We need a full-size two-legged walking robot for our own balance and gait experiments. We'll build just one and look after it ourselves. It should walk on our flat lab floor at 0.6 km/h, turn, stand on one foot for a few seconds, and place each foot at any position and angle within its stride. Play in the joints would spoil our measurements. The arms should lift, spread, bend and twist, reach at least 550 mm from shoulder to fingertip, and hold 0.5 kg in each hand with the arm level. The hands needn't grip, because we'll strap things on. The head needs a camera that can look around, and the robot should be able to talk and listen.

Keep it under 60 kg and no taller than 1.6 m. Standing with its arms down, it has to pass a door that is 850 mm clear. It should run for half an hour on its own batteries at an average of 450 W, and also run from our 24 V bench supply. Computers and batteries ride on board.

It will always work indoors on an overhead tether, with people kept clear. We want one stop button on the robot and another by radio. Either must cut the motors but leave the computers logging, and the robot mustn't drop like a stone when that happens. Students need to see and reach the joints, but we also want to learn how a finished, covered robot looks and where covers get in the way of its movement. I leave to you how to square those two.

**Design reasoning**

**What one foot has to carry**

1. I budget 52 kg, of which a leg is about 13 kg. On one foot, the other 39 kg has its centre about 40 mm beyond the midline, toward the free leg. This case sizes the legs.
2. A foot needs six axes to reach any position and angle: hip yaw, roll and pitch, knee, ankle pitch and roll. An arm needs four: shoulder pitch and roll, elbow, wrist. With the waist that makes 21, plus the camera's pan and tilt.

**Hips: roll axis inboard of the leg**

3. The soles are 188 mm wide. With the legs 129 mm from the midline, 80 mm stays free between them. With the roll axis above the leg, the hip would carry 39 × 9.81 × 0.169 = 65 N m. I put the axis at 64 mm and carry the leg on a 65 mm cantilever: 39 × 9.81 × 0.104 = 40 N m.
4. The 65 N m still bends sideways across the hip pitch fork. Its bearings are 34 mm apart and take 65 / 0.034 = 1.9 kN each from this moment alone, so they are double-row.
5. Thigh and shank are both 276 mm long. With the ankle 90 mm up and 500 mm from hip to shoulder, the head tops out at 1,406 mm.

**Joints without play**

6. Planetary gearheads alone would bring backlash. Every body axis gets a cup-type strain wave gear: size 20 from hip roll down to the ankle, 17 in hip yaw, waist and shoulders, 14 in elbows and wrists. Each output shaft drives its link through a square pressed in 0.03 mm tight.
7. A knee motor in line with its gear would end 145 mm outside the fork. A belt lays the motor beside the gear, and the drive ends at 68 mm. Belts serve hip roll, hip pitch, knee, ankle pitch, shoulder roll and elbow. Hip yaw and waist have room for a motor in line. Ankle roll, shoulder pitch and wrist have no room for a belt, so their motors carry a 3.71:1 planetary stage ahead of the strain wave gear.

**Torque, axis by axis (needed; rated / peak)**

8. The drives give, at 75% gear efficiency and with 0.03 N m of idle drag at each gear's input:
- Hip roll: 40 N m on one foot; 32.7 / 90.
- Hip pitch: 10 kg of leg held level at 0.39 m is 38 N m; 22.8 / 80.
- Knee: 45 kg × 9.81 × 0.094 m = 41 N m with the shank leaning 20°; 32.7 / 90.
- Ankle pitch: 48 kg at 0.1 m is 47 N m; 32.7 / 90.
- Ankle roll: at the sole's outer edge, 49 × 9.81 × 0.113 = 54 N m; 39.5 / 70. The foot tips before the drive gives way.
- Hip yaw and waist: upright axes that hold no weight; 3.6 / 30.
- Shoulder pitch and roll: 9 N m with arm and payload level; 17.9 / 25 and 11.5 / 25.
- Elbow: 2.6 N m; 7.8 / 12.
- Wrist: 0.5 kg held 100 mm off its axis is 0.5 N m; 1.7 / 3.

9. Single support lasts about 40% of a walking cycle: 47 × √0.4 = 30 N m RMS. With the time on both feet it comes to about the 33 N m rating. Standing still on one foot is short-time duty, and the servo drives fold back before a winding overheats.
10. A size 20 flexspline hangs on eight M5: 8 × 9.5 kN × 0.1 × 12 mm = 91 N m by friction. That barely covers the 90 N m peak, so two dowels are added.
11. Each hip yaw and the waist turn in one crossed roller bearing, good for 170 N m of tilt against 40 at the hip.
12. Beside each of the thigh's motor openings, only two 8 mm strips of 25 mm plate remain at full thickness: 65,000 × 12.5 / (2 × 8 × 25³ / 12) = 39 N/mm². At a hole's edge it may triple to 117, still under the 159 N/mm² that 7075-T6 bears for 5 × 10⁸ cycles.

**A trunk hung on one tube**

13. A box frame would enclose the batteries and drives. A 38 mm tube of 6061 leaves both sides open, and a folded tray before and behind it carries the electrics. A split clamp and a dowel hold each end of the tube.
14. Two 12 V, 13 Ah NiMH packs in series stand low in the trays: 24 × 13 / 450 = 0.69 h.
15. A changeover contactor cuts only the drives. The button, the radio stop and a computer watchdog each release it. It then lays the drives' rail on a braking resistor, so the falling joints brake themselves and the robot sinks into its tether. Joint brakes would add mass to 21 axes.
16. Two M8 eye bolts behind the shoulder bar take the tether. Each carries 52 × 9.81 / 2 = 255 N, against a rating of 1.4 kN. That is hanging still. A fall onto a slack tether pulls harder: its slack and stretch have to be worked out to keep each eye within its rating.

**Half dressed**

17. Covers everywhere would hide the joints, and none would teach us nothing about clearances. I cover the left limbs, the left half of the torso and the head. The right half stays open, belts included, which is acceptable only because people keep clear.

**Making one of each**

- Links, brackets and soles: milled from 7075-T6. For the squares, a round hole 0.5 mm wider than the flats is drilled first, so the broach cuts only corners.
- Gear housings, caps and motor sleeves: turned from 7075. The pilots have 0.01 mm of play, to keep the gears centred.
- Output shafts: 42CrMo4, turned and milled.
- Trays, straps, chest brackets, head plate and cable guide: laser-cut 5052 sheet, folded where needed.
- Covers and hands: PA12, powder printed and painted. Laid-up glass fibre would need a mould for every shape, each used once. The torso covers are printed in parts, then lapped and glued.
- Bought: motors with encoders, gear sets, bearings, belts, pulleys, 21 servo drives, two computers, batteries, contactor, camera with microphone, speaker.

**Cables across moving joints**

- The limbs' bundles run outside the links, where they can be reached. A leg's cables are held at the rear tray and under the pelvis, and those that go on to the thigh also at the hip, with free loops between. Over the waist's range the first two holds are at most 163 mm apart, and the cable between them is 172 mm or more.
- An arm's cables cross the shoulder loosely, with slack for half a turn.
- Two CAN lines, one for the legs and one for the arms and waist, each have a computer in the middle.

**Assembly and service**

1. Build each leg from the sole up and each arm from the hand up. In each joint: bearings, housing, shaft, home switch, flexspline, circular spline, then the cap with the wave generator.
2. Lay the limbs' cables, then dress the left limbs on the bench.
3. With the pelvis in a stand, add the legs, waist unit, spine and shoulder bar, then arms, tether posts, trays and head.
4. Lay the rest of the harness, test the stop circuit, set the zeros, and fit the torso covers last.

The back cover comes off while the robot hangs. A leg comes off only after its yaw gear is opened.

**Check against the brief**

- Height 1.6 m: met, 1,406 mm.
- Door 850 mm: met, 765 mm over the left elbow's cover and the right elbow's motor shaft.
- Mass 60 kg: not shown yet. 52 kg is a budget; the pieces' masses have to be summed before release, and the robot is to be weighed.
- 0.6 km/h: to be tested. It takes a 0.2 m step every 1.2 s. At 91°/s the knee needs 2 × 40 / 91 = 0.9 s to fold by 40° and stretch again. A swing lasts 0.4 × 2.4 = 0.96 s; if speeding up and stopping don't fit in the rest, the fold must shrink.
- One foot for seconds: within peak torque, above continuous rating; holding time to be tested.
- Turning and foot placement: each leg has the six axes for both; to be tested in the gait, with the left-leg limits below.
- Joint play: no clearance in the drive squares; play at the foot to be measured.
- Reach 550 mm: met, 607 mm.
- 0.5 kg per hand: met at shoulder, elbow and wrist.
- Arms that lift, spread, bend and twist: met, with an axis for each.
- Joints in reach, and a covered look: met, with the right half open and the left half covered.
- Half an hour at 450 W: met on nominal capacity, 42 minutes.
- 24 V bench supply: met at the average, 450 / 24 = 19 A, through the 30 A socket that the charger also uses; walking peaks have yet to be worked out against its fuse.
- Stops with live computers: met by the circuit; the sinking speed is to be tested.
- Camera, talking and listening: met, but the head's window blocks the lens axis beyond about 49° sideways and 16° upward. For the camera's full 60° and 30° it must be widened and raised.

Weak spots still open:
- There are no force sensors in the feet. The lab has to say whether its balance experiments need them.
- No joint has a purpose-made hard stop. With the drives cut, the controller can't halt a joint at its end, so the links need stops.
- The left leg's covers prevent full hip and ankle roll at the far end of their pitch. They must be cut back wherever the stride needs it.
- Hips, waist and inward shoulder roll can strike a neighbouring limb near their ends. The controller has to prevent both this and the cover contact.

design.py (build123d, millimetres) builds the pieces and their assembly, and ends with product, the parts list, where each made piece names the folder of its shop programs. Its other words: bodies: what moves as one, the first standing still; joins: how the copies of a body hold; joints: a tree, each at 0 in the pose drawn; couples: gears, screws, belts and cables; cables: drawn only; order: each copy with the way it comes from, and how far; show: about six seconds of the product at work; yearly: how many are made in a year; spec: the ratings, loads, sizes and flows of such a product; drives: what moves each axis; tools: tool points with their payload; balances: it walks, flies, swims or balances. Part 1 of 5:

FILE: design.py
"""Rh-1, a full-size research biped: 21 driven body axes and a pan-tilt camera, with the shells on its left half."""

import math
from collections import defaultdict
from functools import cache
from types import SimpleNamespace as Sizes

from build123d import *
from build123d.topology import SkipClean


# ---------------------------------------------------------------- Skeleton, standing upright; the robot faces -y, its left is +x
HIP_X, LEG_X, FOOT_X, SHOULDER_X = 64, 129, 115, 290
ANKLE_Z, SHANK, THIGH, TRUNK, UPPER_ARM, FOREARM = 90, 276, 276, 500, 225, 136
KNEE_Z = ANKLE_Z + SHANK
HIP_Z = KNEE_Z + THIGH
SHOULDER_Z = HIP_Z + TRUNK
ELBOW_Z = SHOULDER_Z - UPPER_ARM

POSE = {"right hip roll": -6, "right hip pitch": -9, "right knee": 31, "right ankle pitch": -22, "right ankle roll": 6,
        "left hip roll": -4, "left hip pitch": -49, "left knee": 81, "left ankle pitch": -28, "left ankle roll": 4,
        "right shoulder roll": 3, "left shoulder roll": -3, "right wrist": 55}
# Ranges from upright, for the left side; roll and yaw are mirrored on the right. A sole rolls 20 outward, where its edge nears the ankle's pulley.
# Hips, waist and shoulder rolls reach their ends only with the other leg, or the hanging hand, out of the way, which the controller sees to
RANGE = {"hip yaw": (-60, 60), "hip roll": (-30, 30), "hip pitch": (-80, 30), "knee": (-10, 90), "ankle pitch": (-45, 30), "ankle roll": (-20, 30),
         "waist": (-45, 45), "shoulder pitch": (-180, 60), "shoulder roll": (-90, 5), "elbow": (-90, 0), "wrist": (-90, 90),
         "camera pan": (-60, 60), "camera tilt": (-30, 30)}
# The peak torque in N m and the speed in degrees a second that each servo drive is set to
LIMITS = {"hip yaw": (30, 90), "hip roll": (90, 90), "hip pitch": (80, 130), "knee": (90, 150), "ankle pitch": (90, 130), "ankle roll": (70, 90),
          "waist": (30, 60), "shoulder pitch": (25, 100), "shoulder roll": (25, 100), "elbow": (12, 100), "wrist": (3, 120)}

# ---------------------------------------------------------------- Standard parts
PITCH = {2: 0.4, 3: 0.5, 4: 0.7, 5: 0.8, 6: 1}
CLEAR = {2: 2.4, 3: 3.4, 4: 4.5, 5: 5.5, 6: 6.6}
HEAD = {2: 3.8, 3: 5.5, 4: 7, 5: 8.5, 6: 10}  # ISO 4762
BUTTON = {3: (5.7, 1.65), 4: (7.6, 2.2), 5: (9.5, 2.75)}  # ISO 7380
# Cap screws are of class 12.9. In the gears and the spine's clamps they are tightened to 1.8 N m (M3, 3.2 kN), 4 N m (M4, 5.4 kN; 2.5 N m and 3.5 kN on the spine) and 9 N m (M5, 9.5 kN)
DOWEL_FIT, REAM = 0.01, 0.2  # ISO 2338 dowels: their holes are reamed so much tight in one piece and wide in the other; what the drill leaves for the reamer
EYE_BOLT = Sizes(m=8, pitch=1.25, length=13, collar=20, collar_h=6, inside=20, outside=36)  # DIN 580
KEY = {2: 1.5, 3: 2.5, 4: 3, 5: 4, 6: 5}
SINK = {2: 4.5, 3: 6.5, 4: 8, 5: 9.5, 6: 11}  # counterbores
LENGTHS = (4, 5, 6, 8, 10, 12, 14, 16, 18, 20, 22, 25, 30, 35, 40, 45, 50, 55, 60)
# Sealed ball bearings to ISO 15: bore, outside, width, a shoulder for the inner ring, a lip for the outer ring
BEARINGS = {"688": Sizes(name="688", d=8, D=16, b=5, shoulder=10.4, lip=13.5), "6801": Sizes(name="6801", d=12, D=21, b=5, shoulder=14.8, lip=18.5),
            "6901": Sizes(name="6901", d=12, D=24, b=6, shoulder=15.8, lip=21), "6902": Sizes(name="6902", d=15, D=28, b=7, shoulder=19, lip=25),
            "6903": Sizes(name="6903", d=17, D=30, b=7, shoulder=21, lip=26.5), "6804": Sizes(name="6804", d=20, D=32, b=7, shoulder=23.6, lip=29),
            "6805": Sizes(name="6805", d=25, D=37, b=7, shoulder=28.6, lip=34),
            "3804": Sizes(name="3804", d=20, D=32, b=10, shoulder=23.6, lip=29, sold_as="double-row ball bearing 3804-2RS"),
            "3902": Sizes(name="3902", d=15, D=28, b=10, shoulder=19, lip=25, sold_as="double-row ball bearing 3902-2RS"),
            "3010": Sizes(name="3010", d=30, D=55, b=10, shoulder=35, lip=49, sold_as="sealed crossed roller bearing 30x55x10, static rating 8.3 kN")}
LEAD, EDGE = 0.5, 0.3  # lead-in chamfer of seats, spigots and shaft ends; chamfer of bought rings
FIT = 0.04  # play of plain spigots, taken off the shaft
PILOT = 0.01  # play of the pilots that centre a gear's parts, turned to 0.005: the three between flexspline and circular spline add up to 0.015 off centre
PRESS = 0.01  # interference of the bearing rings that nothing clamps; their seats are bored or turned to 0.005
TIGHT = 0.03  # an output shaft's square is this much larger than its broached hole, and is pressed in: it has no play
BROACH_R, OVER_FLATS, CHIP = 0.5, 0.5, 1  # a broached square's corner; how much wider its drilled hole is, and how much deeper if blind
GLUE_GAP = 0.02  # for the retaining compound that holds the input bearings against the wave generator's thrust
SHORT = 0.3  # a shaft, or a cover's flange, stops this short of the face that its screw clamps

# Timing belts to DIN 7721. dish: how deep the large pulley is turned out, to reach over the gear's input bearings
T5 = Sizes(name="T5", pitch=5, under=0.85, tooth=1.2, back=1.2, width=12, face=16, dish=8, big=44, m=4)
T2 = Sizes(name="T2.5", pitch=2.5, under=0.5, tooth=0.7, back=0.7, width=6, face=10, dish=4, big=54, m=3)

# ---------------------------------------------------------------- Strain wave gear units, for cup-type component sets with the sizes of CSF-14, 17 and 20-2A; z = 0 is the face that a unit is screwed to
SPIGOT, NECK_H, FLOOR, FLANGE_Z, FLANGE_TOP = 1.5, 4, 7, 1.5, 12.5
RECESS, CAP_T, CUP_WALL, CORD, CORD_ROOM = 2, 5, 0.5, 0.6, (0.8, 0.46)
HUB_ROOM, CAP_BOSS, INPUT_SPACER = (24, 13.5), (30, 24), 2.5  # a belt cap: its room for the wave generator's hub; its diameters round that room and round the bearings
CAP_NECK, HUB_PLAY, CAP_END, CAP_PLUG = 38, 0.5, 3, (4, 4)  # a motor cap: its neck; the room over the hub; the wall under the motor's screws; the plug in the way to the hub's set screw
SWITCH_Z, SWITCH_L, SWITCH_GAP, SWITCH_PITCH, SWITCH_SPOT = 10, 22, 0.5, 0.5, (8.5, 0.5)  # home switch M4 x 0.5; the spot face for its lock nut
VANE = (1, 5, 100)  # the step in a shaft's flange: depth, height, and the angle that it runs round
# The left shoulder pitch shaft stands a quarter turn on in its square, so that the step lies on the short side of the range and its switch sees one edge only, 10 degrees forward of upright
SHOULDER_CLOCK = {"right": 0, "left": 90}
RING_THREAD, FOOT_SCREW, CUP_DOWEL = 8.5, 16, (3, 8)
WAIST_TOP, WAIST_WALL, DRUM_WALL = 14.5, 5.5, 3  # a size 20 housing is slimmer under the flexspline, and its belt cap is a hollow drum up to the pulley


def gear_sizes(motor_screw, necked=True, **given):
    """length: of the set, from the flexspline's face to the end of the wave generator's hub; hub: its diameter, and the wave generator's length."""
    g = Sizes(**{"waist": given["d"], "drum": 0, **given})
    g.top, g.hub_end = FLANGE_TOP + g.cup_l, FLANGE_TOP + g.length
    g.rim, g.hub_z, g.set_z = g.top - g.ring_w, g.hub_end - g.hub[1], g.hub_end - 3
    g.flange, g.clamp_z = g.boss + 0.8, FLANGE_TOP + g.boss_t
    g.input_z, g.floor_d = g.top + HUB_ROOM[1], g.waist - 2 * WAIST_WALL if g.waist < g.d else g.pilot
    g.pulley_z = g.input_z + 2 * INPUT.b + INPUT_SPACER - g.belt.dish
    g.motor_z = g.hub_end + HUB_PLAY + motor_screw + CAP_END
    g.cap_t, g.cap_neck = (CAP_T, CAP_NECK) if necked else (g.motor_z - g.top, g.d)
    return g


# At a friction of 0.1, in grease, the flexspline's screws carry 91, 54 and 27 N m, and its two dowels 57, 45 and 39 more, against peaks of 90, 30 and 12.
# The ring screws carry 119 N m in size 20; ten of them hold the ankle cross, with 99 against a peak of 70
INPUT = BEARINGS["688"]
G20 = gear_sizes(size=20, ratio=160, d=70, ring_w=7.5, cup_d=51, cup_l=21.5, length=33.5, hub=(21, 20.1), pilot=54, boss=31.6, boss_t=3, centre=16, boss_pcd=24, boss_m=5, boss_n=8, dowel_pcd=27, ring_holes=12,
                 ring_pcd=62, ring_n=12, neck=50, foot_pcd=41, foot_m=4, foot_n=8, near=BEARINGS["6804"], far=BEARINGS["6902"], square=16, bolt=6, clamp=(34, 2.5), boss_screw=12, belt=T5, motor_screw=3,
                 waist=60, drum=54, grams=(120, 40, 120), rated=40, peak=92)
G17 = gear_sizes(size=17, ratio=120, d=60, ring_w=6.5, cup_d=43.5, cup_l=20, length=32.5, hub=(18, 19.5), pilot=48, boss=27.2, boss_t=2.5, centre=10, boss_pcd=19, boss_m=5, boss_n=6, dowel_pcd=21.5, ring_holes=12,
                 ring_pcd=54, ring_n=6, neck=45, foot_pcd=38, foot_m=3, foot_n=6, near=BEARINGS["6903"], far=BEARINGS["6901"], square=13, bolt=4, clamp=(29, 2.5), boss_screw=10, belt=T2, motor_screw=3,
                 grams=(66, 28, 56), rated=24, peak=54)
G14 = gear_sizes(size=14, ratio=100, d=50, ring_w=6, cup_d=35, cup_l=17.5, length=28.5, hub=(14, 17.6), pilot=38, boss=23, boss_t=2.5, centre=11, boss_pcd=17, boss_m=4, boss_n=6, dowel_pcd=18.5, ring_holes=6,
                 ring_pcd=44, ring_n=6, neck=38, foot_pcd=30, foot_m=3, foot_n=4, near=BEARINGS["6801"], far=None, square=9, bolt=4, clamp=(24.5, 2), boss_screw=10, belt=T2, motor_screw=2, necked=False,
                 grams=(40, 19, 31), rated=7.8, peak=28)

GAP, DISC_T = 0.5, 3

# Hips and waist turn in one crossed roller bearing each, which bears 170 N m of tilt. A cover clamps its outer ring, and a steel ring its inner one on the link's neck
ROLLER, ROLLER_LIP, ROLLER_SCREWS, ROLLER_SCREW = BEARINGS["3010"], 3, 8, 12
COVER_D, COVER_T, COVER_WEB, COVER_DEPTH, COVER_PCD = 66, 4, 11, 19, 60.5
CLAMP_T, CLAMP_PCD, YAW_PILOT = 4, 23.5, 4
ROLLER_SEAT = COVER_DEPTH - COVER_T + ROLLER.b


def shaft_sizes(name, gear, cheek, grip, gap=GAP, tongue=0, cross=0, lip=0, drawn=0, bite=8, **others):
    """cheek: the wall that holds the bearing; gap: from there to the driven link; grip: the depth of its square; tongue, cross: its width in a fork; lip: what is left of the wall under a pair of bearings."""
    s = Sizes(name=name, gear=gear, cheek=cheek, grip=grip, gap=gap, tongue=tongue, cross=cross, lip=lip, pair=lip > 0, drawn=drawn, bite=bite, span=cheek + gap + tongue + cross + GAP,
              near=gear.near, far=gear.far, square=gear.square, seated=False, stand=0)
    return Sizes(**{**vars(s), **others})


# Output shafts. In a fork the shaft passes through a tongue; an overhung link is drawn on by a bolt through the shaft, or screwed on from its own side.
# At the peak torques the squares press their 7075 holes with 130 N/mm2 at most, and with half of that standing on one foot
HIP_ROLL = shaft_sizes("Hip roll shaft", G20, cheek=12, grip=22, tongue=36)
LEG_PITCH = shaft_sizes("Leg pitch shaft", G20, cheek=14.5, grip=18, tongue=20, near=BEARINGS["3804"], far=BEARINGS["3902"])
ANKLE_PITCH = shaft_sizes("Ankle pitch shaft", G20, cheek=10, grip=13, cross=80, drawn=35, bite=6.5, square=15)
ANKLE_ROLL = shaft_sizes("Ankle roll shaft", G20, cheek=10, grip=12, square=15)
YAW = shaft_sizes("Yaw shaft", G17, cheek=COVER_DEPTH + SHORT, grip=12, gap=YAW_PILOT, drawn=50, seated=True)  # it is pressed into the neck by a pilot too, and carries torque only
ARM_PITCH = shaft_sizes("Shoulder pitch shaft", G17, cheek=28, grip=14, gap=1.5, lip=2.5, drawn=55)
ARM_ROLL = shaft_sizes("Shoulder roll shaft", G17, cheek=12, grip=15, tongue=34)
ARM = shaft_sizes("Elbow shaft", G14, cheek=22, grip=8, gap=1, lip=1.5, drawn=55, bite=5, stand=14)
HAND = shaft_sizes("Wrist shaft", G14, cheek=13, grip=10, gap=1, lip=1.5, drawn=40, bite=7)  # its two bearings lie face to face

# Brushed 24 V motors with 500-line encoders; torques in N m; lead: the thickness of the motor's own two leads
M38 = Sizes(size=38, l=72, pilot=16, pcd=26, m=3, shaft=6, out=22, encoder=(36, 20), lead=5, watts=220, rpm=6700, rated=0.11, peak=0.6, grams=(290, 130, 40), gearbox=0, way=42, flange=58, flange_pcd=50)
M32 = Sizes(size=32, l=57, pilot=14, pcd=24, m=3, shaft=5, out=20, encoder=(30, 16), lead=4, watts=83, rpm=5900, rated=0.07, peak=0.4, grams=(170, 72, 20), gearbox=0, way=35, flange=52, flange_pcd=44)
M23 = Sizes(size=23, l=42, pilot=10, pcd=17, m=2, shaft=3, out=19, encoder=(22, 14), lead=3, watts=19, rpm=8500, rated=0.016, peak=0.06, grams=(62, 26, 14), gearbox=0)
MOTOR_PILOT_H, MOTOR_THREAD, FLAT, EFFICIENCY, SOCKET_BACK = 2, 6, 0.5, 0.75, 4.5
PLANETARY, PLANETARY_EFFICIENCY = 3.71, 0.88
DRAG = 0.03  # what an idle strain wave gear takes at its input, over and above its efficiency


def geared(m, length, grams):
    """The motor as it is sold with one planetary stage of its own diameter; speed and torques are those at that stage's shaft."""
    gain = PLANETARY * PLANETARY_EFFICIENCY
    return Sizes(**{**vars(m), "gearbox": length, "l": m.l + length, "rpm": m.rpm / PLANETARY, "rated": m.rated * gain, "peak": m.peak * gain, "grams": (m.grams[0] + grams, *m.grams[1:])})


ANKLE_MOTOR, SHOULDER_MOTOR, WRIST_MOTOR = geared(M38, 32, 165), geared(M32, 26, 118), geared(M23, 18, 38)  # in place of the belt stage that these three axes have no room for
SLEEVE_END, SLEEVE_WALL, SLEEVE_FLANGE, SLEEVE_BACK, TENSION, VENT, VENT_PITCH, VENT_FLOOR = 3, 2.5, 4, 3.5, 1.5, 3.5, 9, 0.3


def belt_sizes(kind, small, length):
    """The centres are those that a stock length gives."""
    spare = length - (kind.big + small) * kind.pitch / 2
    step = (kind.big - small) * kind.pitch / math.pi
    return Sizes(kind=kind, small=small, length=length, centres=round((spare + math.sqrt(spare ** 2 - 2 * step ** 2)) / 4, 1))


ROLL_BELT, HIP_BELT, KNEE_BELT = belt_sizes(T5, 16, 295), belt_sizes(T5, 22, 355), belt_sizes(T5, 16, 375)
SHOULDER_BELT, ELBOW_BELT = belt_sizes(T2, 24, 290), belt_sizes(T2, 24, 245)

# ---------------------------------------------------------------- Legs
LINK, FORK, EYE, TONGUE_R, THROAT = 12.5, 25, 25, 18.5, 23  # half widths of a link and its fork, radii of cheek and tongue, depth of the fork's slot
SLOT = LEG_PITCH.tongue / 2 + GAP
CANTILEVER = LEG_X - HIP_X
FORK_LEAD = (1, 4)  # the tips of a fork open by so much over this length
YOKE_T, YOKE_SHOULDER = HIP_ROLL.tongue / 2, 100
CROSS_T = YOKE_T + GAP + HIP_ROLL.cheek
THIGH_D, THIGH_DRIVE = 30, 107  # half depth; height of the servo drives above the knee
THIGH_POSTS = [(-15, -129), (15, -129), (0, -202)]
THIGH_RECESS, RECESS_DEPTH = [(11, -46, 9), (22, -74, 30), (22, -212, 18)], 9  # in the inboard side
SHANK_DRIVES = (-93, -120)
SHANK_POSTS = [(-12, -64), (12, -64), (10, -199.5)]
ANKLE_OFFSET = FOOT_X - LEG_X
ANKLE_W, ANKLE_H, ANKLE_L, ANKLE_TUBE, ANKLE_COLLAR = ANKLE_PITCH.cross / 2, 24, 18, 46, 84  # the collar of the ankle cross: half width, height and length; diameters
ANKLE_FORK = ANKLE_W + GAP + ANKLE_PITCH.cheek
ANKLE_FRONT, ANKLE_REAR, ANKLE_FLANGE, ANKLE_PIN = 79, 83, 6, 8
ANKLE_ROOM, ANKLE_WAY = G20.motor_z - G20.top - CAP_T + ANKLE_MOTOR.l + ANKLE_MOTOR.encoder[1] + 16, 19  # depth of the room for the roll motor and its cap's neck; the way for its leads and the encoder's plug
ROLL_FACE = ANKLE_FRONT + CAP_T + G20.top
TOE_FACE, HEEL_FACE, BRACKET_T = ROLL_FACE + ANKLE_ROLL.cheek + GAP, ANKLE_REAR + 2, 16
BRACKET_NOTCH = (16, 8)
HEEL_BEARING, HEEL_SLIDE, HEEL_FLOAT = BEARINGS["6805"], 0.02, 1  # its outer ring slides in the bracket, and stands so far off the lip: only the toe bearing locates the foot
PAD_T, SOLE_T, SOLE_L, SOLE_W, SOLE_WAIST = 5, 14, 188, 94, 70  # half length and widths
SOLE_OUT, SOLE_BACK = 5, 16  # its middle, from the shank
SOLE_TOP = PAD_T + SOLE_T
BELT_RELIEF_X, BELT_RELIEF = 99, (60, 2)  # a round relief in the sole's outboard rim, under the ankle pitch belt: its centre from the shank; its diameter and depth
RAIL_W, RAIL_H, RAIL_SCREW = 27, 18, 15
CRADLE_WALL, CRADLE_H, CRADLE_DIP = 5, 41, (30, 52)  # the rail is a cradle; its walls dip where the shank swings as it rolls
RAIL_DOWEL, RAIL_DOWELS = (4, 12), [(-22.5, 0), (22.5, 0)]  # they set both brackets in line on the rail, within 0.02: 0.004 at the gear's teeth
RAIL_HOLES = [(x, y) for x in (-14, 14) for y in (-47, 47)]
COVER_HOLES = [(x, y) for x in (-66, 76) for y in (-76, 108)]
INSTEP_HOLES = [(-14, 0), (14, 0)]
YOKE_POSTS = [(-24, 94), (24, 94)]
CLIP, CLIP_X = Sizes(bore=16, wall=1.5, width=10, reach=15, tab=3), -22  # the P-clip for a leg's cables, and its screw in the back of the hip cross
LEG_SLEEVE = G20.pulley_z - SLEEVE_BACK + FORK - LINK
ANKLE_SLEEVE = G20.pulley_z - SLEEVE_BACK + ANKLE_OFFSET + ANKLE_FORK - LINK

# ---------------------------------------------------------------- Trunk, arms and head
PELVIS_T, SKIRT, SKIRT_D, WAIST_GAP = 24, 10.5, 62, 1.5
PELVIS_Z = HIP_Z + YOKE_SHOULDER + 1 + SKIRT
PELVIS_TOP = PELVIS_Z + PELVIS_T
HIP_FACE = PELVIS_TOP + COVER_T
WAIST_FACE = PELVIS_TOP + WAIST_GAP + ROLLER_LIP + ROLLER_SEAT + COVER_T
SOCKET_Z, SPINE_Z = WAIST_FACE + G17.top + CAP_T, WAIST_FACE + G17.motor_z
PELVIS_BOSS = (40, 8)
GUIDE_STEM, GUIDE_SCREWS, GUIDE_WAYS = (9, -14, 7), [(0, -7), (0, 7)], [(-16, 48), (16, 48)]  # a guide for the legs' cables lies in a slot of that boss, clear of the hips' swing
# Each end of the spine lies in a split socket. Four M4 draw a saddle on it with 14 kN, which at a friction of 0.15 holds 4.2 kN and 80 N m; a dowel clocks it, and bears 3 kN more
SPINE_D, SPINE_WALL, SPINE_PLAY, SPINE_GRIP, SOCKET_D, SOCKET_FLANGE, SOCKET_EAR = 38, 2.5, 0.1, 28, 46, 5, 9.5
SOCKET_H = SPINE_Z - SOCKET_Z + SPINE_GRIP
SADDLE_W, SADDLE_T, SADDLE_H, SADDLE_GAP, SADDLE_SCREW = 30, 16, 20, 1, 25
SADDLE_HOLES, SPINE_DOWEL = [(x, z) for x in (-24.5, 24.5) for z in (-5, 5)], (4, 8)
BAR_TOP, BAR_H, BAR_D, BAR_END, HUB_D, HUB_DROP = -40, 24, 15, 226, 24, -86
BAR_MID, HUB_STEP = BAR_TOP - BAR_H / 2, (88, 3)
EYE_X, EYE_Y, EYE_Z, EYE_POST, EYE_SCREWS = 140, 18, 48, 20, [(-11, 0), (11, 0)]  # a tether post holds its eye behind and above the bar's rear face, level with the top of the shell
SPINE_L = SHOULDER_Z + HUB_DROP + SPINE_GRIP - SPINE_Z
UPRIGHT_X, UPRIGHT_R, UPRIGHT_SCREW = 212, 24, 8
UPRIGHT_OUT = UPRIGHT_X + ARM_PITCH.cheek
BLOCK_IN = SHOULDER_X - UPRIGHT_OUT - ARM_PITCH.gap
ARM_FORK = ARM_ROLL.tongue / 2 + GAP + ARM_ROLL.cheek
ARM_W, ARM_NECK, RING_R = ARM.cheek / 2, 15, 28
ARM_SLEEVE = G14.pulley_z - SLEEVE_BACK
ELBOW_SLEEVE = ARM_SLEEVE + ARM.stand
RING_FACE = ARM_FORK + G17.pulley_z - SLEEVE_BACK - ARM_SLEEVE
ARM_POSTS = [(y, z) for y in (-26, 26) for z in (-52, -131)]
LUG_T, LUG_HOLES, LUG_POST, NOSE_POST, NOSE_SPOT = 14, (-39.5, -52.5), 8, -5.5, 0.8
FOREARM_POST = sum(LUG_HOLES) / 2
FOREARM_D, FOREARM_TOP, FOREARM_FLANGE, FOREARM_FLAT = 28, -34, 5, ARM_W + ARM.gap
FOREARM_ROOM, FOREARM_WINDOW = WRIST_MOTOR.l + WRIST_MOTOR.encoder[1] + 2, (15, -68.5)  # the window for the wrist motor's leads and plug: size and place
WRIST_FACE = FOREARM + G14.motor_z
HAND_Z = WRIST_FACE + HAND.cheek + HAND.gap
STUB_D, STUB_L, TANG_D, TANG_T, TANG_END, TANG_SCREWS, PALM_WALL = 18, 14, 14, 8, 50, (-30, -42), 4
NECK_D, NECK_BORE, NECK_FLANGE, NECK_PCD, NECK_TOP, NECK_SINK = 28, 19, 46, 38, 62, 5.5
NECK_VENTS = range(44, 89, VENT_PITCH)
BLOCK_Z, BLOCK_W, BLOCK_H, HEAD_PLATE_T, HEAD_PLATE_R = 46, 35, 22, 3, 78
HEAD_PLATE_Z = BLOCK_Z + BLOCK_H
HEAD_FLOOR = HEAD_PLATE_Z + HEAD_PLATE_T
HEAD_R, HEAD_Z, EAR_D, EAR_X, WINDOW, BROW = 112, 152, 64, 123, (160, 98, 196), 1.8
BLOCK_HOLES = [(x, y) for x in (-27, 27) for y in (-27, 27)]
HEAD_HOLES = [(x, y) for x in (-48, 48) for y in (-48, 48)]
CAMERA_Y, CAMERA_BASE, CAMERA_TILT, CAMERA_HOLES = -8, 46, 98, [(-41, -8), (41, -8)]
SPEAKER, SPEAKER_Y, SPEAKER_HOLES = (50, 16, 36), 53, [(-18, 53), (18, 53)]

# Trays of 3 mm sheet before and behind the spine
SHEET, BEND_R, SHEET_CORNER, TRAY_W, TRAY_Y, TRAY_WALL, TRAY_LIP = 3, 3, 6, 100, 30, 78, 154
TRAY_FLOOR, TRAY_SHELF, LIP_TOP, REAR_TOP, FRONT_TOP, TRAY_NOTCH = 787, 913, 838, 1112, 1163, (13, 1086)  # the front plate rises on the left only, where it carries the board
COLLARS, COLLAR_H, COLLAR_W, COLLAR_SCREW = (929, 1040), 14, 26, 9
DRIVE, DRIVE_EARS, DRIVE_EDGE, DRIVE_BACK, PLUG = (82, 75, 25), 35, 5, 20, (26, 10, 6, 9)  # servo drive; its plugs: length, width, depth in and out
# Each plug's place on the drive's face, the size of its cable entries, and their places
PLUGS = {"power": Sizes(at=14.5, entry=6.5, ports={"in": -8.5, "motor": 0, "out": 8.5}), "signal": Sizes(at=-14.5, entry=4, ports={"CAN in": -9, "home": -3, "feedback": 3, "CAN out": 9})}
ROW_Z, ROW_X = 975, [28 * k for k in range(-3, 4)]
BATTERY, BATTERY_Y, CELL_PITCH = (166, 66, 92), (TRAY_WALL + SHEET + TRAY_LIP) / 2, 32.6
STRAP_T, STRAP_W, STRAP_CORNER, STRAP_X, STRAP_SCREW = 2, 24, 3, BATTERY[0] / 2 + 0.5, 94.5
CUSHION, CUSHION_SQUEEZE, CUSHION_Z = (146, 22, 4), 0.5, 14.5
STRAP_H = BATTERY[2] + CUSHION[2] - CUSHION_SQUEEZE
COMPUTER, COMPUTER_AT, COMPUTER_PORT_Z = (116, 106, 62), (67, 994), 42  # a case for PC/104 boards of 95.9 x 90.2; it stands on end, with its ports outward
COMPUTER_SCREWS = [(x, y) for x in (-40, 40) for y in (-26, 26)]
COMPUTER_PORTS = {name: 15 * (k - 2.5) for k, name in enumerate(("supply", "CAN", "network", "link", "serial", "output"))}
REAR_DRIVE = (57, 1072)
CONTACTOR_AT, CONTACTOR_SCREW, CONTACTOR_STUD = (-72, 1050), 26, (24, 54)
RESISTOR, RESISTOR_HOLES = (50, 29, 15), [(-20, -11), (20, 11)]
SHUNT, SHUNT_HOLES = (90, 42, 26), [(-40, 0), (40, 0)]
UNDER_BOXES, UNDER_X = (-69, -24), 45  # under each tray's floor: two small boxes on the right, and the resistor or the shunt regulator on the left
EARTH_AT, EARTH_LUG, WALL_WAYS = (-10, 896), (11, 2, 9, 24), [(x, 895) for x, y in GUIDE_WAYS]  # the lug: its palm's width and thickness, its barrel's diameter, its reach
BOARD, BOARD_CORNER, BOARD_AT, BOARD_HOLES, STANDOFF = (140, 76, 1.6), 3, (56, 1090), [(x, y) for x in (-65, 65) for y in (-33, 33)], 8
BOARD_PLUGS = {"supply": (-50, -30), "computers": (-32, -30), "sensors": (50, -30), "coil": (-52, 30), "stop": (-33, 30), "radio": (-5, 30), "watchdog": (22, 30), "camera": (50, 30)}
BACK_POSTS, WING_POST, BACK_WING_POST, HEM_SCREWS, HEM_LUG = [(70, 1103), (60, 818)], 196, 206, [(20, -145), (86, -145)], (8, 5.5)
BUSH = 18  # holes that cables pass through; their bushes let a network plug pass
SHELF_Y, SHELF_WAY, BUS_SCREW, BUS_PORT_Z, BUS_PORTS = -56, 85, 67, 9, [19.5 + 9.5 * k for k in range(5)]
CHEST_X, CHEST_SHELF, CHEST_REACH, CHEST_DRIVE_Y = 144, -35, 70, 34
SENSOR_X, STOP_X, BOX_SCREW, BOX_EAR, BOX_H = -46, -190, 16, 5.5, 22
BOX_HOLES = [(-BOX_SCREW, 0), (BOX_SCREW, 0)]

# ---------------------------------------------------------------- Shells. Rows: distance down the link, x from and to, rear and front, corner radius
# Ends: over what length a shell closes, and how far its sides and its front and rear draw in.
# The right half has none, so its belts run open: the robot works on a tether, with people kept clear of it.
SKIN_FIT, FINEST = 0.03, 1e-7  # how closely a printed skin is defined; the tolerance that a solid has otherwise, and can't fall under
WALL, SEAM, POST_D, POST_FLOOR, POST_REACH = 2, 0.6, {3: 9.5, 4: 11}, 4, 180
THIGH_ROWS = [(-46.5, -20, 122, -50, 50, 24), (40, -21, 128, -56, 56, 26), (76, -24.5, 130, -60, 60, 28), (114, -24.5, 131, -64, 64, 30), (132, -69, 131, -66, 66, 30), (168, -88, 131, -66, 66, 30),
              (208, -88, 131, -66, 66, 30), (246, -85, 131, -43, 54, 28), (318, -82, 130, -42, 44, 28)]
THIGH_ENDS, KNEE_SLOT = dict(start=(44, 20, 44), end=(40, 26, 38)), (27, 14, 26)  # the slot's width, and its top above the knee in front and behind
SHANK_ROWS = [(46.5, -30, 102, -35, 40, 20), (78, -39, 106, -50, 56, 24), (124, -44, 124, -54, 57, 26), (164, -46, 127, -53, 52, 24), (202, -52, 129, -50, 48, 20), (228, -76, 131, -48, 46, 17), (320, -79, 132, -47, 44, 18)]
# Over the ankle its front sinks in, to take the toe's hump as the shank leans forward
SHANK_ENDS, BELT_NOTCH = dict(end=(44, 10, 42), step=(20, 58), fronts=(40, 56, 57, 47, 22, 23, 31)), (62, 104, -4)
HIP_ROWS, HIP_ENDS = [(-101, -46, 44, 14, 112, 20), (-40, -44, 39, 14, 112, 20), (65, -44, 39, 14, 112, 20)], dict(start=(12, 12, 12), end=(55, 39, 20))
HIP_OPEN, HIP_SIDE = CROSS_T + 3, 24
# The foot cover: its base (x from and to, front, rear, top, corner radius at toe and heel, edge) and its humps (half width at the base and at the top, top, corner, front or rear)
FOOT_BASE, TOE_HUMP, HEEL_HUMP = Sizes(x=(-83, 93), front=-172, rear=202, top=62, toe=34, heel=84, edge=10), Sizes(foot=66, half=33, top=129, r=14, end=-158), Sizes(foot=54, half=30, top=129, r=14, end=128)
HUMP_EDGE, FOOT_OPEN, FOOT_SILL, HUMP_BEVEL = 12, 58, 44, 35
INSTEP = Sizes(r=50, side=39.5, flank=33, crown=31, foot=-20)  # it rides on the ankle cross, and slides under the shank's shell: half widths at its side and its crown, and the radius where they part
ARM_ROWS = [(-48, -43, 52, -44, 103, 40), (46, -43, 52, -44, 103, 40), (108, -44, 47, -42, 101, 32), (146, -46, 93, -39, 60, 24), (184, -47, 94, -35, 35, 17), (257, -48, 93, -32, 32, 17)]
ARM_ENDS, ARM_SEAM, ELBOW_SLOT = dict(start=(48, 38, 42), end=(31, 8, 29)), -19, (-38, -9, 15)  # the slot for the elbow lug: x from and to, and its top above the elbow
SHOULDER_SLOT = 50  # degrees outboard of the crown, about the roll axis, where the shoulder's slot ends: with the arm spread level, the cables still pass between that end and the upright
FOREARM_ROWS = [(35.5, -41, 42, -31, 31, 20), (56, -46, 45, -38, 38, 28), (138, -46, 45, -38, 38, 28), (160, -46, 37, -35, 35, 24), (HAND_Z - 1.5, -43, 31, -31, 31, 20)]
FOREARM_ENDS = dict(end=(7, 7, 7))
TORSO_ROWS = [(46, -189, 189, -112, 147, 64), (126, -189, 189, -140, 158, 66), (168, -181, 181, -160, 164, 66), (246, -148, 148, -165, 165, 54), (400, -148, 148, -165, 165, 54), (406, -151, 151, -168, 168, 57),
              (420, -151, 151, -168, 168, 57)]
# Breast and wing, along x: rear and front, top and bottom, corner radii in depth and in height
YOKE_ROWS = [(-4, -136, 161, -39, 80, 60, 32), (74, -136, 161, -39, 80, 60, 32), (150, -130, 158, -41, 114, 54, 30), (231, -126, 155, -42, 112, 52, 28)]
YOKE_ENDS, YOKE_LAP, TORSO_SEAM, ROPE_WAY, HEM_ARCH = dict(end=(34, 46, 23)), 4, 8, 70, (92, 392)
PALM_ROWS = [(STUB_L, -9.5, 9.5, -10.5, 10.5, 9), (22, -12, 12, -21, 21, 10.5), (46, -14, 14, -29, 30, 12), (80, -12, 12, -33, 33, 11), (110, -9, 9, -34, 33, 8)]
FINGERS = [(-24, 86, 5), (-8, 94, 1), (8.5, 88, -4), (24, 70, -10)]  # place across the palm, length, spread toward the thumb
FINGER_D, FINGER_CURL, KNUCKLE, HAND_SEAM = 13, 24, 94, (0.8, 0.5)  # the seam: width and depth
THUMB = ((-3, -17, -44), 92, 17, 16, 15)  # root, length, spread, curl, diameter


# ================================================================ Features that many pieces share
X, Y, Z = Vector(1, 0, 0), Vector(0, 1, 0), Vector(0, 0, 1)
UP, DOWN = (Align.CENTER, Align.CENTER, Align.MIN), (Align.CENTER, Align.CENTER, Align.MAX)
MIDDLE = [(0, 0)]


def facing(origin, way, across=None):
    """The plane of a face that looks along way."""
    return Plane(origin, x_dir=across or (Y if abs(way.X) > 0.5 else X), z_dir=way)


def level(z):
    return Plane.XY.offset(z)


def ring_of(pcd, count, start=None):
    turns = [math.radians((180 / count if start is None else start) + 360 * k / count) for k in range(count)]
    return [(pcd / 2 * math.cos(t), pcd / 2 * math.sin(t)) for t in turns]


def ring_spots(g, count):
    """So many of the holes in a gear's circular spline."""
    return ring_of(g.ring_pcd, count, 30)


def both_sides(half):
    """An outline that is symmetric about its second axis, from its right half."""
    return [*half, *((-c[0], *c[1:]) for c in reversed(half))]


def outline(plane, corners, discs=(), blend=0):
    """A sketch from corners (u, v, radius if rounded) and discs (u, v, radius); blend rounds the hollow corners where they meet."""
    with BuildSketch(plane) as sketch:
        Polygon(*[c[:2] for c in corners], align=None)
        for u, v, r in (c for c in corners if len(c) > 2):
            fillet(sketch.vertices().sort_by_distance((u, v, 0))[0], r)
        for u, v, r in discs:
            with Locations((u, v)):
                Circle(r)
        if blend:
            face = sketch.face()
            hollow = [p for p in sketch.vertices() if sum(face.is_inside((p.X + u, p.Y + v, 0)) for u, v in ring_of(0.4, 48)) > 25]
            fillet(hollow, blend)
    return sketch.sketch


def turned(profile, mode=Mode.ADD):
    """Revolves a profile of (diameter, z) about z."""
    revolve(outline(Plane.XZ, [(d / 2, z) for d, z in profile]), Axis.Z, mode=mode)


def bore(plane, spots, d, depth, lead=0):
    with Locations(plane), Locations(*spots):
        Cylinder(d / 2, depth, align=DOWN, mode=Mode.SUBTRACT)
        if lead:
            Cone(d / 2, d / 2 + lead, lead, align=DOWN, mode=Mode.SUBTRACT)


def tap(plane, spots, m, depth, through=False, pitch=0):
    bore(plane, spots, m, depth)
    if not through:
        pitch = pitch or PITCH[m]
        bore(plane, spots, m - pitch, depth + 2 * pitch)


def dowel_hole(plane, spots, d, depth, tight=True, through=False):
    """Reamed; a blind one is drilled deeper."""
    bore(plane, spots, d - DOWEL_FIT if tight else d + DOWEL_FIT, depth)
    if not through:
        bore(plane, spots, d - REAM, depth + 1)


def cup_dowels(g):
    """Between the flexspline's screws, and clear of the step for the home switch."""
    return ring_of(g.dowel_pcd, 2, 360 / g.boss_n)


def boss(plane, spots, d, height):
    with Locations(plane), Locations(*spots):
        Cylinder(d / 2, height, align=UP)


def block(x, y, z, mode=Mode.ADD):
    """A box between two values each of x, y and z."""
    with Locations((sum(x) / 2, sum(y) / 2, sum(z) / 2)):
        Box(abs(x[1] - x[0]), abs(y[1] - y[0]), abs(z[1] - z[0]), mode=mode)


def rounded_square(plane, width, height, corner):
    with BuildSketch(plane) as sketch:
        RectangleRounded(width, height, corner)
    return sketch.sketch


def gear_seat(plane, shaft, far=0):
    """Bearing seats, bored in line from the gear's side, and the holes for its housing. far: where the fork's other cheek ends; its bearing is pressed in through the near seat, up to a lip."""
    g = shaft.gear
    bore(plane, MIDDLE, g.near.lip, shaft.cheek)
    bore(plane, MIDDLE, g.near.D, shaft.cheek - shaft.lip if shaft.pair else SPIGOT + shaft.near.b, LEAD)
    thread = FOOT_SCREW - FLOOR + 1.5
    thin = shaft.cheek < thread + 3  # no room for the drill's point and a floor
    tap(plane, ring_of(g.foot_pcd, g.foot_n), g.foot_m, shaft.cheek if thin else thread, through=thin)
    if far:
        bore(plane.offset(-shaft.span), MIDDLE, shaft.far.lip, far - shaft.span)
        bore(plane.offset(-shaft.span), MIDDLE, shaft.far.D - PRESS, shaft.far.b, EDGE)


def drilled_for_square(plane, shaft):
    bore(plane, MIDDLE, shaft.square + OVER_FLATS, shaft.tongue + GAP if shaft.tongue else shaft.grip + CHIP, EDGE if shaft.seated else LEAD)


def drive_square(plane, shaft, thread=0, through=False):
    """The square that the output shaft is pressed into; in a tongue also the boss that the far bearing's inner ring clamps."""
    if shaft.tongue:
        boss(plane.offset(-shaft.tongue - GAP), MIDDLE, shaft.far.shoulder, GAP)
    drilled_for_square(plane, shaft)
    extrude(rounded_square(plane, shaft.square, shaft.square, BROACH_R), -shaft.grip, mode=Mode.SUBTRACT)
    if thread:
        tap(plane.offset(-shaft.grip - CHIP), MIDDLE, shaft.gear.bolt, thread, through)


def roller_seat(plane, depth):
    """For a crossed roller bearing's outer ring; plane: the face under its cover."""
    bore(plane, MIDDLE, ROLLER.lip, depth)
    bore(plane, MIDDLE, ROLLER.D, ROLLER_SEAT, LEAD)
    tap(plane, ring_of(COVER_PCD, ROLLER_SCREWS), 3, ROLLER_SCREW - COVER_T + 1.5)


def roller_neck(foot, gear_face, thread, through=False):
    """Stands on the z axis, in a crossed roller bearing's inner ring, and takes the yaw shaft."""
    d, step, top = ROLLER.d - PILOT, gear_face - COVER_DEPTH - ROLLER.b, gear_face - YAW.cheek
    turned([(0, foot), (ROLLER.shoulder, foot), (ROLLER.shoulder, step), (d, step), (d, top - LEAD), (d - 2 * LEAD, top), (0, top)])
    bore(level(top), MIDDLE, YAW.near.d, YAW_PILOT, EDGE)
    tap(level(top), ring_of(CLAMP_PCD, ROLLER_SCREWS), 3, ROLLER_SCREW - CLAMP_T + 1)
    drive_square(level(top - YAW_PILOT), YAW, thread, through)


def fork_tip(face, tip, opens, inward=1):
    """The two corners of a prong's lead-in, from its tip inward. opens: the way in which it leaves the prong's inner face."""
    return [(face + opens * FORK_LEAD[0], tip), (face, tip + inward * FORK_LEAD[1])]


def motor_seat(plane, motor, depth, thread=8):
    bore(plane, MIDDLE, motor.way, depth)
    tap(plane, ring_of(motor.flange_pcd, 4), 3, thread)


def stock_length(least):
    return next(n for n in LENGTHS if n >= least - 0.01)


def tip_radius(kind, teeth):
    return (teeth * kind.pitch / math.pi - kind.under) / 2


# ================================================================ Standard parts
@cache
def cap_screw(m, length):
    """ISO 4762, without its chamfers"""
    with BuildPart() as screw:
        turned([(0, -length), (m, -length), (m, 0), (HEAD[m], 0), (HEAD[m], m), (0, m)])
        with BuildSketch(level(m)):
            RegularPolygon(KEY[m] / 2, 6, major_radius=False)
        extrude(amount=-0.55 * m, mode=Mode.SUBTRACT)
    return screw.part


@cache
def button_screw(m, length):
    d, h = BUTTON[m]
    with BuildPart() as screw:
        turned([(0, -length), (0.76 * m, -length), (m, 0.12 * m - length), (m, 0), (d, 0), (d, 0.15 * h), (0.9 * d, 0.4 * h), (0.8 * m, h), (0, h)])
        with BuildSketch(level(h)):
            RegularPolygon(0.31 * m, 6, major_radius=False)
        extrude(amount=-0.6 * h, mode=Mode.SUBTRACT)
    return screw.part


@cache
def set_screw(m, length):
    with BuildPart() as screw:
        turned([(0, -length), (0.76 * m, -length), (m, 0.12 * m - length), (m, 0), (0, 0)])
        with BuildSketch():
            RegularPolygon(m / 4, 6, major_radius=False)
        extrude(amount=-0.39 * length, mode=Mode.SUBTRACT)
    return screw.part


@cache
def dowel(d, length):
    with BuildPart() as pin:
        Cylinder(d / 2, length, align=UP)
        chamfer(pin.edges().filter_by(GeomType.CIRCLE), d / 10)
    return pin.part


@cache
def make_lock_nut():
    """ISO 4035 M4 x 0.5."""
    with BuildPart() as nut:
        with BuildSketch():
            RegularPolygon(3.5, 6, major_radius=False)
        extrude(amount=2)
        turned([(4, 0), (6.8, 0), (8.3, 0.43), (8.3, 1.57), (6.8, 2), (4, 2)], Mode.INTERSECT)
    return nut.part


def make_eye_bolt():
    e = EYE_BOLT
    with BuildPart() as bolt:
        turned([(0, -e.length), (0.76 * e.m, -e.length), (e.m, 0.12 * e.m - e.length), (e.m, 0), (e.collar, 0), (e.collar, 2), (e.m + 2, e.collar_h), (0, e.collar_h)])
        with Locations(facing((0, 0, e.outside / 2 + 0.5), X)):
            Torus((e.outside + e.inside) / 4, (e.outside - e.inside) / 4)
    return bolt.part


@cache
def plain_ring(inside, outside, height):
    with BuildPart() as ring:
        Cylinder(outside / 2, height, align=UP)
        bore(level(height), MIDDLE, inside, height)
    return ring.part


@cache
def inner_ring(name):
    b = BEARINGS[name]
    land = b.d + 0.32 * (b.D - b.d)
    with BuildPart() as ring:
        turned([(b.d, EDGE), (b.d + 2 * EDGE, 0), (land, 0), (land, b.b), (b.d + 2 * EDGE, b.b), (b.d, b.b - EDGE)])
    return ring.part


@cache
def outer_ring(name):
    b = BEARINGS[name]
    race, land = b.d + 0.32 * (b.D - b.d) + 0.1, b.D - 0.32 * (b.D - b.d)
    with BuildPart() as ring:
        turned([(race, EDGE), (land, EDGE), (land, 0), (b.D - 2 * EDGE, 0), (b.D, EDGE), (b.D, b.b - EDGE), (b.D - 2 * EDGE, b.b), (land, b.b), (land, b.b - EDGE), (race, b.b - EDGE)])
    return ring.part


@cache
def o_ring(d):
    """Its round cord is drawn with eight sides"""
    with BuildPart() as ring:
        turned([(d + CORD + 2 * r, z) for r, z in ring_of(CORD, 8, 0)])
    return ring.part


# ================================================================ Bought drive parts
@cache
def circular_spline(size):
    g = GEARS[size]
    with BuildPart() as ring:
        turned([(g.cup_d + 0.1, g.rim - SPIGOT), (g.pilot - PILOT, g.rim - SPIGOT), (g.pilot - PILOT, g.rim), (g.d, g.rim), (g.d, g.top), (g.pilot - PILOT, g.top),
                (g.pilot - PILOT, g.top + SPIGOT), (g.cup_d + 0.1, g.top + SPIGOT)])
        bore(level(g.top), ring_spots(g, g.ring_holes), CLEAR[3], g.ring_w)
    return ring.part


@cache
def flexspline(size):
    g = GEARS[size]
    inside, seat = g.cup_d - 2 * CUP_WALL, FLANGE_TOP + g.boss_t
    with BuildPart() as cup:
        turned([(g.centre, FLANGE_TOP + EDGE), (g.centre + 2 * EDGE, FLANGE_TOP), (g.boss, FLANGE_TOP), (g.boss, seat - 1), (g.cup_d - 2, seat - 1), (g.cup_d, seat), (g.cup_d, g.top), (inside, g.top),
                (inside, seat + 0.5), (inside - 1, seat), (g.centre, seat)])
        bore(level(seat), ring_of(g.boss_pcd, g.boss_n), CLEAR[g.boss_m], g.boss_t)
        dowel_hole(level(seat), cup_dowels(g), CUP_DOWEL[0], g.boss_t, tight=False, through=True)
    return cup.part


@cache
def wave_generator(size, shaft):
    g = GEARS[size]
    race = g.cup_d - 2 * CUP_WALL - 0.1
    with BuildPart() as plug:  # the Oldham coupling lies between the elliptical bearing and the hub
        turned([(shaft, g.hub_z), (g.hub[0] + 4, g.hub_z), (g.hub[0] + 4, g.rim), (race, g.rim), (race, g.top - 0.5), (race - 2.4, g.top - 0.5), (race - 2.4, g.top - 1.5),
                (race - 10, g.top - 1.5), (race - 10, g.top - 0.5), (g.hub[0], g.top - 0.5), (g.hub[0], g.hub_end), (shaft, g.hub_end)])
        bore(facing((g.hub[0] / 2, 0, g.set_z), X), MIDDLE, 3, g.hub[0] / 2)
    return plug.part


@cache
def motor_stator(name):
    """The face that it is screwed by is z = 0; the shaft points along +z."""
    m = MOTORS[name]
    with BuildPart() as case:
        turned([(m.shaft + 0.06, MOTOR_PILOT_H), (m.pilot - PILOT, MOTOR_PILOT_H), (m.pilot - PILOT, 0), (m.size - 2 * EDGE, 0), (m.size, -EDGE), (m.size, -m.l), (m.shaft + 0.06, -m.l), (m.shaft + 0.06, 8 - m.l),
                (0.62 * m.size + 1, 8 - m.l), (0.62 * m.size + 1, -8), (m.shaft + 0.06, -8)])
        bore(Plane.XY, ring_of(m.pcd, 3), m.m, MOTOR_THREAD)
        if m.gearbox:
            turned([(m.size + 1, 0.8 - m.gearbox), (m.size - 0.6, -m.gearbox), (m.size + 1, -0.8 - m.gearbox)], Mode.SUBTRACT)
    return case.part


@cache
def motor_rotor(name):
    m = MOTORS[name]
    with BuildPart() as rotor:
        turned([(0, m.out), (m.shaft - 0.6, m.out), (m.shaft, m.out - 0.3), (m.shaft, -8.1), (0.62 * m.size, -8.1), (0.62 * m.size, 8.1 - m.l), (m.shaft, 8.1 - m.l), (m.shaft, -8 - m.l), (0, -8 - m.l)])
        block((m.shaft / 2 - FLAT, m.shaft), (-5, 5), (7, m.out), Mode.SUBTRACT)
    return rotor.part


def lead_radius(m):
    """Where the motor's leads leave its back."""
    return (m.size - m.lead) / 2 - 1

@cache
def encoder(name):
    m = MOTORS[name]
    d, length = m.encoder
    with BuildPart() as case:
        turned([(m.shaft + 0.5, -m.l), (d, -m.l), (d, 1.5 - m.l - length), (d - 3, -m.l - length), (0, -m.l - length), (0, -m.l - 9), (m.shaft + 0.5, -m.l - 9)])
        block((-6, 6), (-3, 3), (-m.l - length, 2 - m.l - length), Mode.SUBTRACT)  # keyed sockets, in the end and in the side, for the encoder's six lines
        block((d / 2 - 2.5, d), (-6, 6), (SOCKET_BACK - 2.5 - m.l - length, SOCKET_BACK + 2.5 - m.l - length), Mode.SUBTRACT)
        block((-d, m.lead / 2 + 0.5 - lead_radius(m)), (-m.lead / 2 - 1, m.lead / 2 + 1), (-m.l - length, -m.l), Mode.SUBTRACT)  # the motor's leads pass by in a groove
    return case.part


def pulley_screw(kind, teeth, shaft):
    """Height of a pulley's set screw, and the radius at which its thread starts."""
    return (kind.face + kind.dish * (teeth == kind.big)) / 2, min(tip_radius(kind, teeth) - kind.tooth, shaft / 2 + 8)


@cache
def pulley(kind_name, teeth, shaft):
    kind = BELTS[kind_name]
    r, small = tip_radius(kind, teeth), teeth != kind.big
    z, thread = pulley_screw(kind, teeth, shaft)
    with BuildPart() as wheel:
        with BuildSketch():
            Circle(r)
            with PolarLocations(r, teeth):
                Polygon((-kind.tooth, -0.18 * kind.pitch), (0.3, -0.3 * kind.pitch), (0.3, 0.3 * kind.pitch), (-kind.tooth, 0.18 * kind.pitch), align=None, mode=Mode.SUBTRACT)
        extrude(amount=kind.face)
        if small:
            for at in (0, kind.face - 1):
                boss(level(at), MIDDLE, 2 * r + 4, 1)
        else:
            bore(level(kind.dish), MIDDLE, 2 * r - 9, kind.dish)
        bore(facing((0, 0, 0 if small else kind.dish), -Z), MIDDLE, shaft, kind.face, EDGE)
        bore(facing((r + 1, 0, z), X), MIDDLE, kind.m, r + 1)
        bore(facing((r + 1, 0, z), X), MIDDLE, kind.m + 0.3, r + 1 - thread)
    return wheel.part


@cache
def belt(length):
    """The large pulley is at the origin, the small one along +x. The teeth lie in the pulleys' gaps and are left off."""
    b = BELT_RUNS[length]
    with BuildPart() as band:
        for grow, mode in ((b.kind.back, Mode.ADD), (0.02, Mode.SUBTRACT)):
            big, small = tip_radius(b.kind, b.kind.big) + grow, tip_radius(b.kind, b.small) + grow
            c = (big - small) / b.centres
            s = math.sqrt(1 - c * c)
            with BuildSketch(level((b.kind.face - b.kind.width) / 2)):
                with BuildLine():
                    first = ThreePointArc((big * c, big * s), (-big, 0), (big * c, -big * s))
                    second = ThreePointArc((b.centres + small * c, -small * s), (b.centres + small, 0), (b.centres + small * c, small * s))
                    Line(first @ 1, second @ 0)
                    Line(second @ 1, first @ 0)
                make_face()
            extrude(amount=b.kind.width, mode=mode)
    return band.part


@cache
def make_home_switch():
    with BuildPart() as switch:
        turned([(0, 0), (3.4, 0), (4, 0.3), (4, SWITCH_L), (0, SWITCH_L)])
    return switch.part


GEARS, BELTS = {g.size: g for g in (G20, G17, G14)}, {k.name: k for k in (T5, T2)}
MOTORS = {"38": M38, "32": M32, "38 geared": ANKLE_MOTOR, "32 geared": SHOULDER_MOTOR, "23": WRIST_MOTOR}
BELT_RUNS = {b.length: b for b in (ROLL_BELT, HIP_BELT, KNEE_BELT, SHOULDER_BELT, ELBOW_BELT)}


# ================================================================ Turned parts of the gear units
def seal_step(g, z, way):
    """The mouth of a recess that takes the circular spline's pilot, with the step for its O-ring."""
    return [(g.pilot + 2 * CORD_ROOM[0], z), (g.pilot + 2 * CORD_ROOM[0], z + way * CORD_ROOM[1]), (g.pilot, z + way * CORD_ROOM[1])]


def gear_housing(g, stand=0):
    """stand: how far a plain barrel, in place of the neck, sets the gear off its link."""
    spigot, spot = g.near.D - PILOT, facing((g.waist / 2, 0, SWITCH_Z), X)
    foot = [(g.d - 2 * LEAD, -stand), (g.d, LEAD - stand)] if stand else [(g.neck, 0), (g.neck, NECK_H), (g.waist - 3, NECK_H), (g.waist, NECK_H + 1.5)]
    shoulder = [(g.waist, WAIST_TOP), (g.d - 2 * LEAD, WAIST_TOP), (g.d, WAIST_TOP + LEAD)] if g.waist < g.d else []
    ledge = [(g.pilot, WAIST_TOP - 1), (g.floor_d, WAIST_TOP - 1)] if g.waist < g.d else []
    with BuildPart() as housing:
        turned([(g.near.lip, -SPIGOT - stand), (spigot - 0.6, -SPIGOT - stand), (spigot, 0.3 - SPIGOT - stand), (spigot, -stand), *foot, *shoulder, (g.d, g.rim),
                *seal_step(g, g.rim, -1), *ledge, (g.floor_d, FLOOR), (g.flange + 1.2, FLOOR), (g.flange + 1.2, 1), (g.near.lip, 1)])
        bore(level(FLOOR), ring_of(g.foot_pcd, g.foot_n), CLEAR[g.foot_m], FLOOR + stand)
        tap(level(g.rim), ring_spots(g, g.ring_n), 3, RING_THREAD)
        tap(spot, MIDDLE, 4, (g.waist - g.floor_d) / 2 + 0.5, through=True, pitch=SWITCH_PITCH)
        bore(spot, MIDDLE, *SWITCH_SPOT)
    return housing.part


def belt_cap(g):
    """Its boss takes the wave generator's hub, and holds the input bearings inside the pulley."""
    seat, (wide, slim), roof = g.input_z + 2 * INPUT.b, CAP_BOSS, g.input_z + DRUM_WALL
    room = g.drum - 2 * DRUM_WALL if g.drum else HUB_ROOM[0]
    hood = [(g.drum, g.top + CAP_T), (g.drum, roof - 1), (g.drum - 2, roof), (slim, roof)] if g.drum else [(wide, g.top + CAP_T), (wide, g.input_z + 1), (slim, g.input_z + 4)]
    with BuildPart() as cap:
        turned([(g.d, g.top), (g.d, g.top + CAP_T - LEAD), (g.d - 2 * LEAD, g.top + CAP_T), *hood, (slim, seat + 1.5), (INPUT.lip, seat + 1.5),
                (INPUT.lip, seat), (INPUT.D + GLUE_GAP, seat), (INPUT.D + GLUE_GAP, g.input_z + LEAD), (INPUT.D + 2 * LEAD, g.input_z), (room, g.input_z), (room, g.top + RECESS), (g.pilot, g.top + RECESS),
                *seal_step(g, g.top, 1)[::-1]])
        bore(level(g.top + CAP_T), ring_spots(g, g.ring_n), CLEAR[3], CAP_T)
    return cap.part


def motor_cap(g, motor):
    """The motor is screwed on from inside, over the room for the wave generator's hub. The hub's set screw is reached through a hole, which is then plugged."""
    flange, room, roof = g.top + g.cap_t, motor.pcd + SINK[motor.m] + 0.5, g.hub_end + HUB_PLAY
    neck = [(g.cap_neck, flange), (g.cap_neck, g.motor_z - LEAD), (g.cap_neck - 2 * LEAD, g.motor_z)] if g.cap_neck < g.d else []
    with BuildPart() as cap:
        turned([(g.d, g.top), (g.d, flange - LEAD), (g.d - 2 * LEAD, flange), *neck, (motor.pilot + 0.6, g.motor_z), (motor.pilot, g.motor_z - 0.3), (motor.pilot, roof), (room, roof), (room, g.top + RECESS),
                (g.pilot, g.top + RECESS), *seal_step(g, g.top, 1)[::-1]])
        bore(level(flange), ring_spots(g, g.ring_n), CLEAR[3], g.cap_t)
        bore(facing((0, 0, roof), -Z), ring_of(motor.pcd, 3), CLEAR[motor.m], g.motor_z - roof)
        bore(facing((0, 0, roof), -Z), ring_of(motor.pcd, 3), SINK[motor.m], motor.m)
        tap(facing((g.cap_neck / 2, 0, g.set_z), X), MIDDLE, CAP_PLUG[0], g.cap_neck / 2, through=True)
    return cap.part


def input_shaft(g):
    """The bearings' inner rings lie between its collar and the pulley's spacer."""
    foot, tip = g.hub_z, g.pulley_z + g.belt.face
    with BuildPart() as shaft:
        turned([(0, foot), (INPUT.d - 2 * LEAD, foot), (INPUT.d, foot + LEAD), (INPUT.d, g.hub_end), (INPUT.shoulder, g.hub_end), (INPUT.shoulder, g.input_z), (INPUT.d, g.input_z),
                (INPUT.d, tip - LEAD), (INPUT.d - 2 * LEAD, tip), (0, tip)])
        for ends in ((foot, g.hub_end - 1), (g.pulley_z + g.belt.dish + 0.5, tip)):
            block((INPUT.d / 2 - FLAT, INPUT.d), (-5, 5), ends, Mode.SUBTRACT)
    return shaft.part


def bolt_seat(s):
    """Height of the face under a draw bolt's head."""
    return s.drawn - s.bite - s.stand - s.cheek - s.gap - s.grip - CHIP


def flats_end(s):
    """Height of the shoulder at which a shaft's square ends."""
    return -s.stand - s.cheek - s.gap + (0 if s.seated else SHORT)


def output_shaft(s):
    g, square_end, shoulder = s.gear, SHORT - s.stand - s.cheek - s.gap - s.grip, -s.stand - SPIGOT
    d, spigot, top = g.near.d + (TIGHT if s.seated else 0), g.centre - PILOT, g.clamp_z + 1.5
    end = SHORT - s.span - s.far.b if s.tongue else square_end
    tail = [(s.far.d - 2 * LEAD, end), (s.far.d, end + LEAD), (s.far.d, square_end)] if s.tongue else []
    with BuildPart() as shaft:
        turned([(0, end), *tail, (d - 2, square_end), (d, square_end + 1), (d, shoulder), (g.near.shoulder, shoulder), (g.near.shoulder, FLANGE_Z),
                (g.flange, FLANGE_Z), (g.flange, FLANGE_TOP), (spigot, FLANGE_TOP), (spigot, top - EDGE), (spigot - 2 * EDGE, top), (0, top)])
        with BuildSketch(level(flats_end(s))):
            Circle(g.near.d)
            Rectangle(s.square + TIGHT, s.square + TIGHT, mode=Mode.SUBTRACT)
        extrude(amount=-s.grip - 1, mode=Mode.SUBTRACT)
        with BuildSketch(level(FLANGE_TOP)):  # the home switch sees metal on one side of upright and none on the other, so it tells the way home, and trips on an edge
            Polygon((0, 0), *(ring_of(2 * g.flange, 1, -share * VANE[2])[0] for share in (1, 0.5, 0)), align=None)
            Circle(g.flange / 2 - VANE[0], mode=Mode.SUBTRACT)
        extrude(amount=-VANE[1], mode=Mode.SUBTRACT)
        tap(level(FLANGE_TOP), ring_of(g.boss_pcd, g.boss_n), g.boss_m, g.boss_screw - g.clamp[1] - g.boss_t + 1.3)
        dowel_hole(level(FLANGE_TOP), cup_dowels(g), CUP_DOWEL[0], CUP_DOWEL[1] - g.boss_t + SHORT)
        if s.drawn:
            bore(level(top), MIDDLE, CLEAR[g.bolt], top - end)
            bore(level(top), MIDDLE, HEAD[g.bolt] + 0.5, top - bolt_seat(s))
        else:
            tap(facing((0, 0, end), -Z), MIDDLE, g.bolt, 12)
    return shaft.part
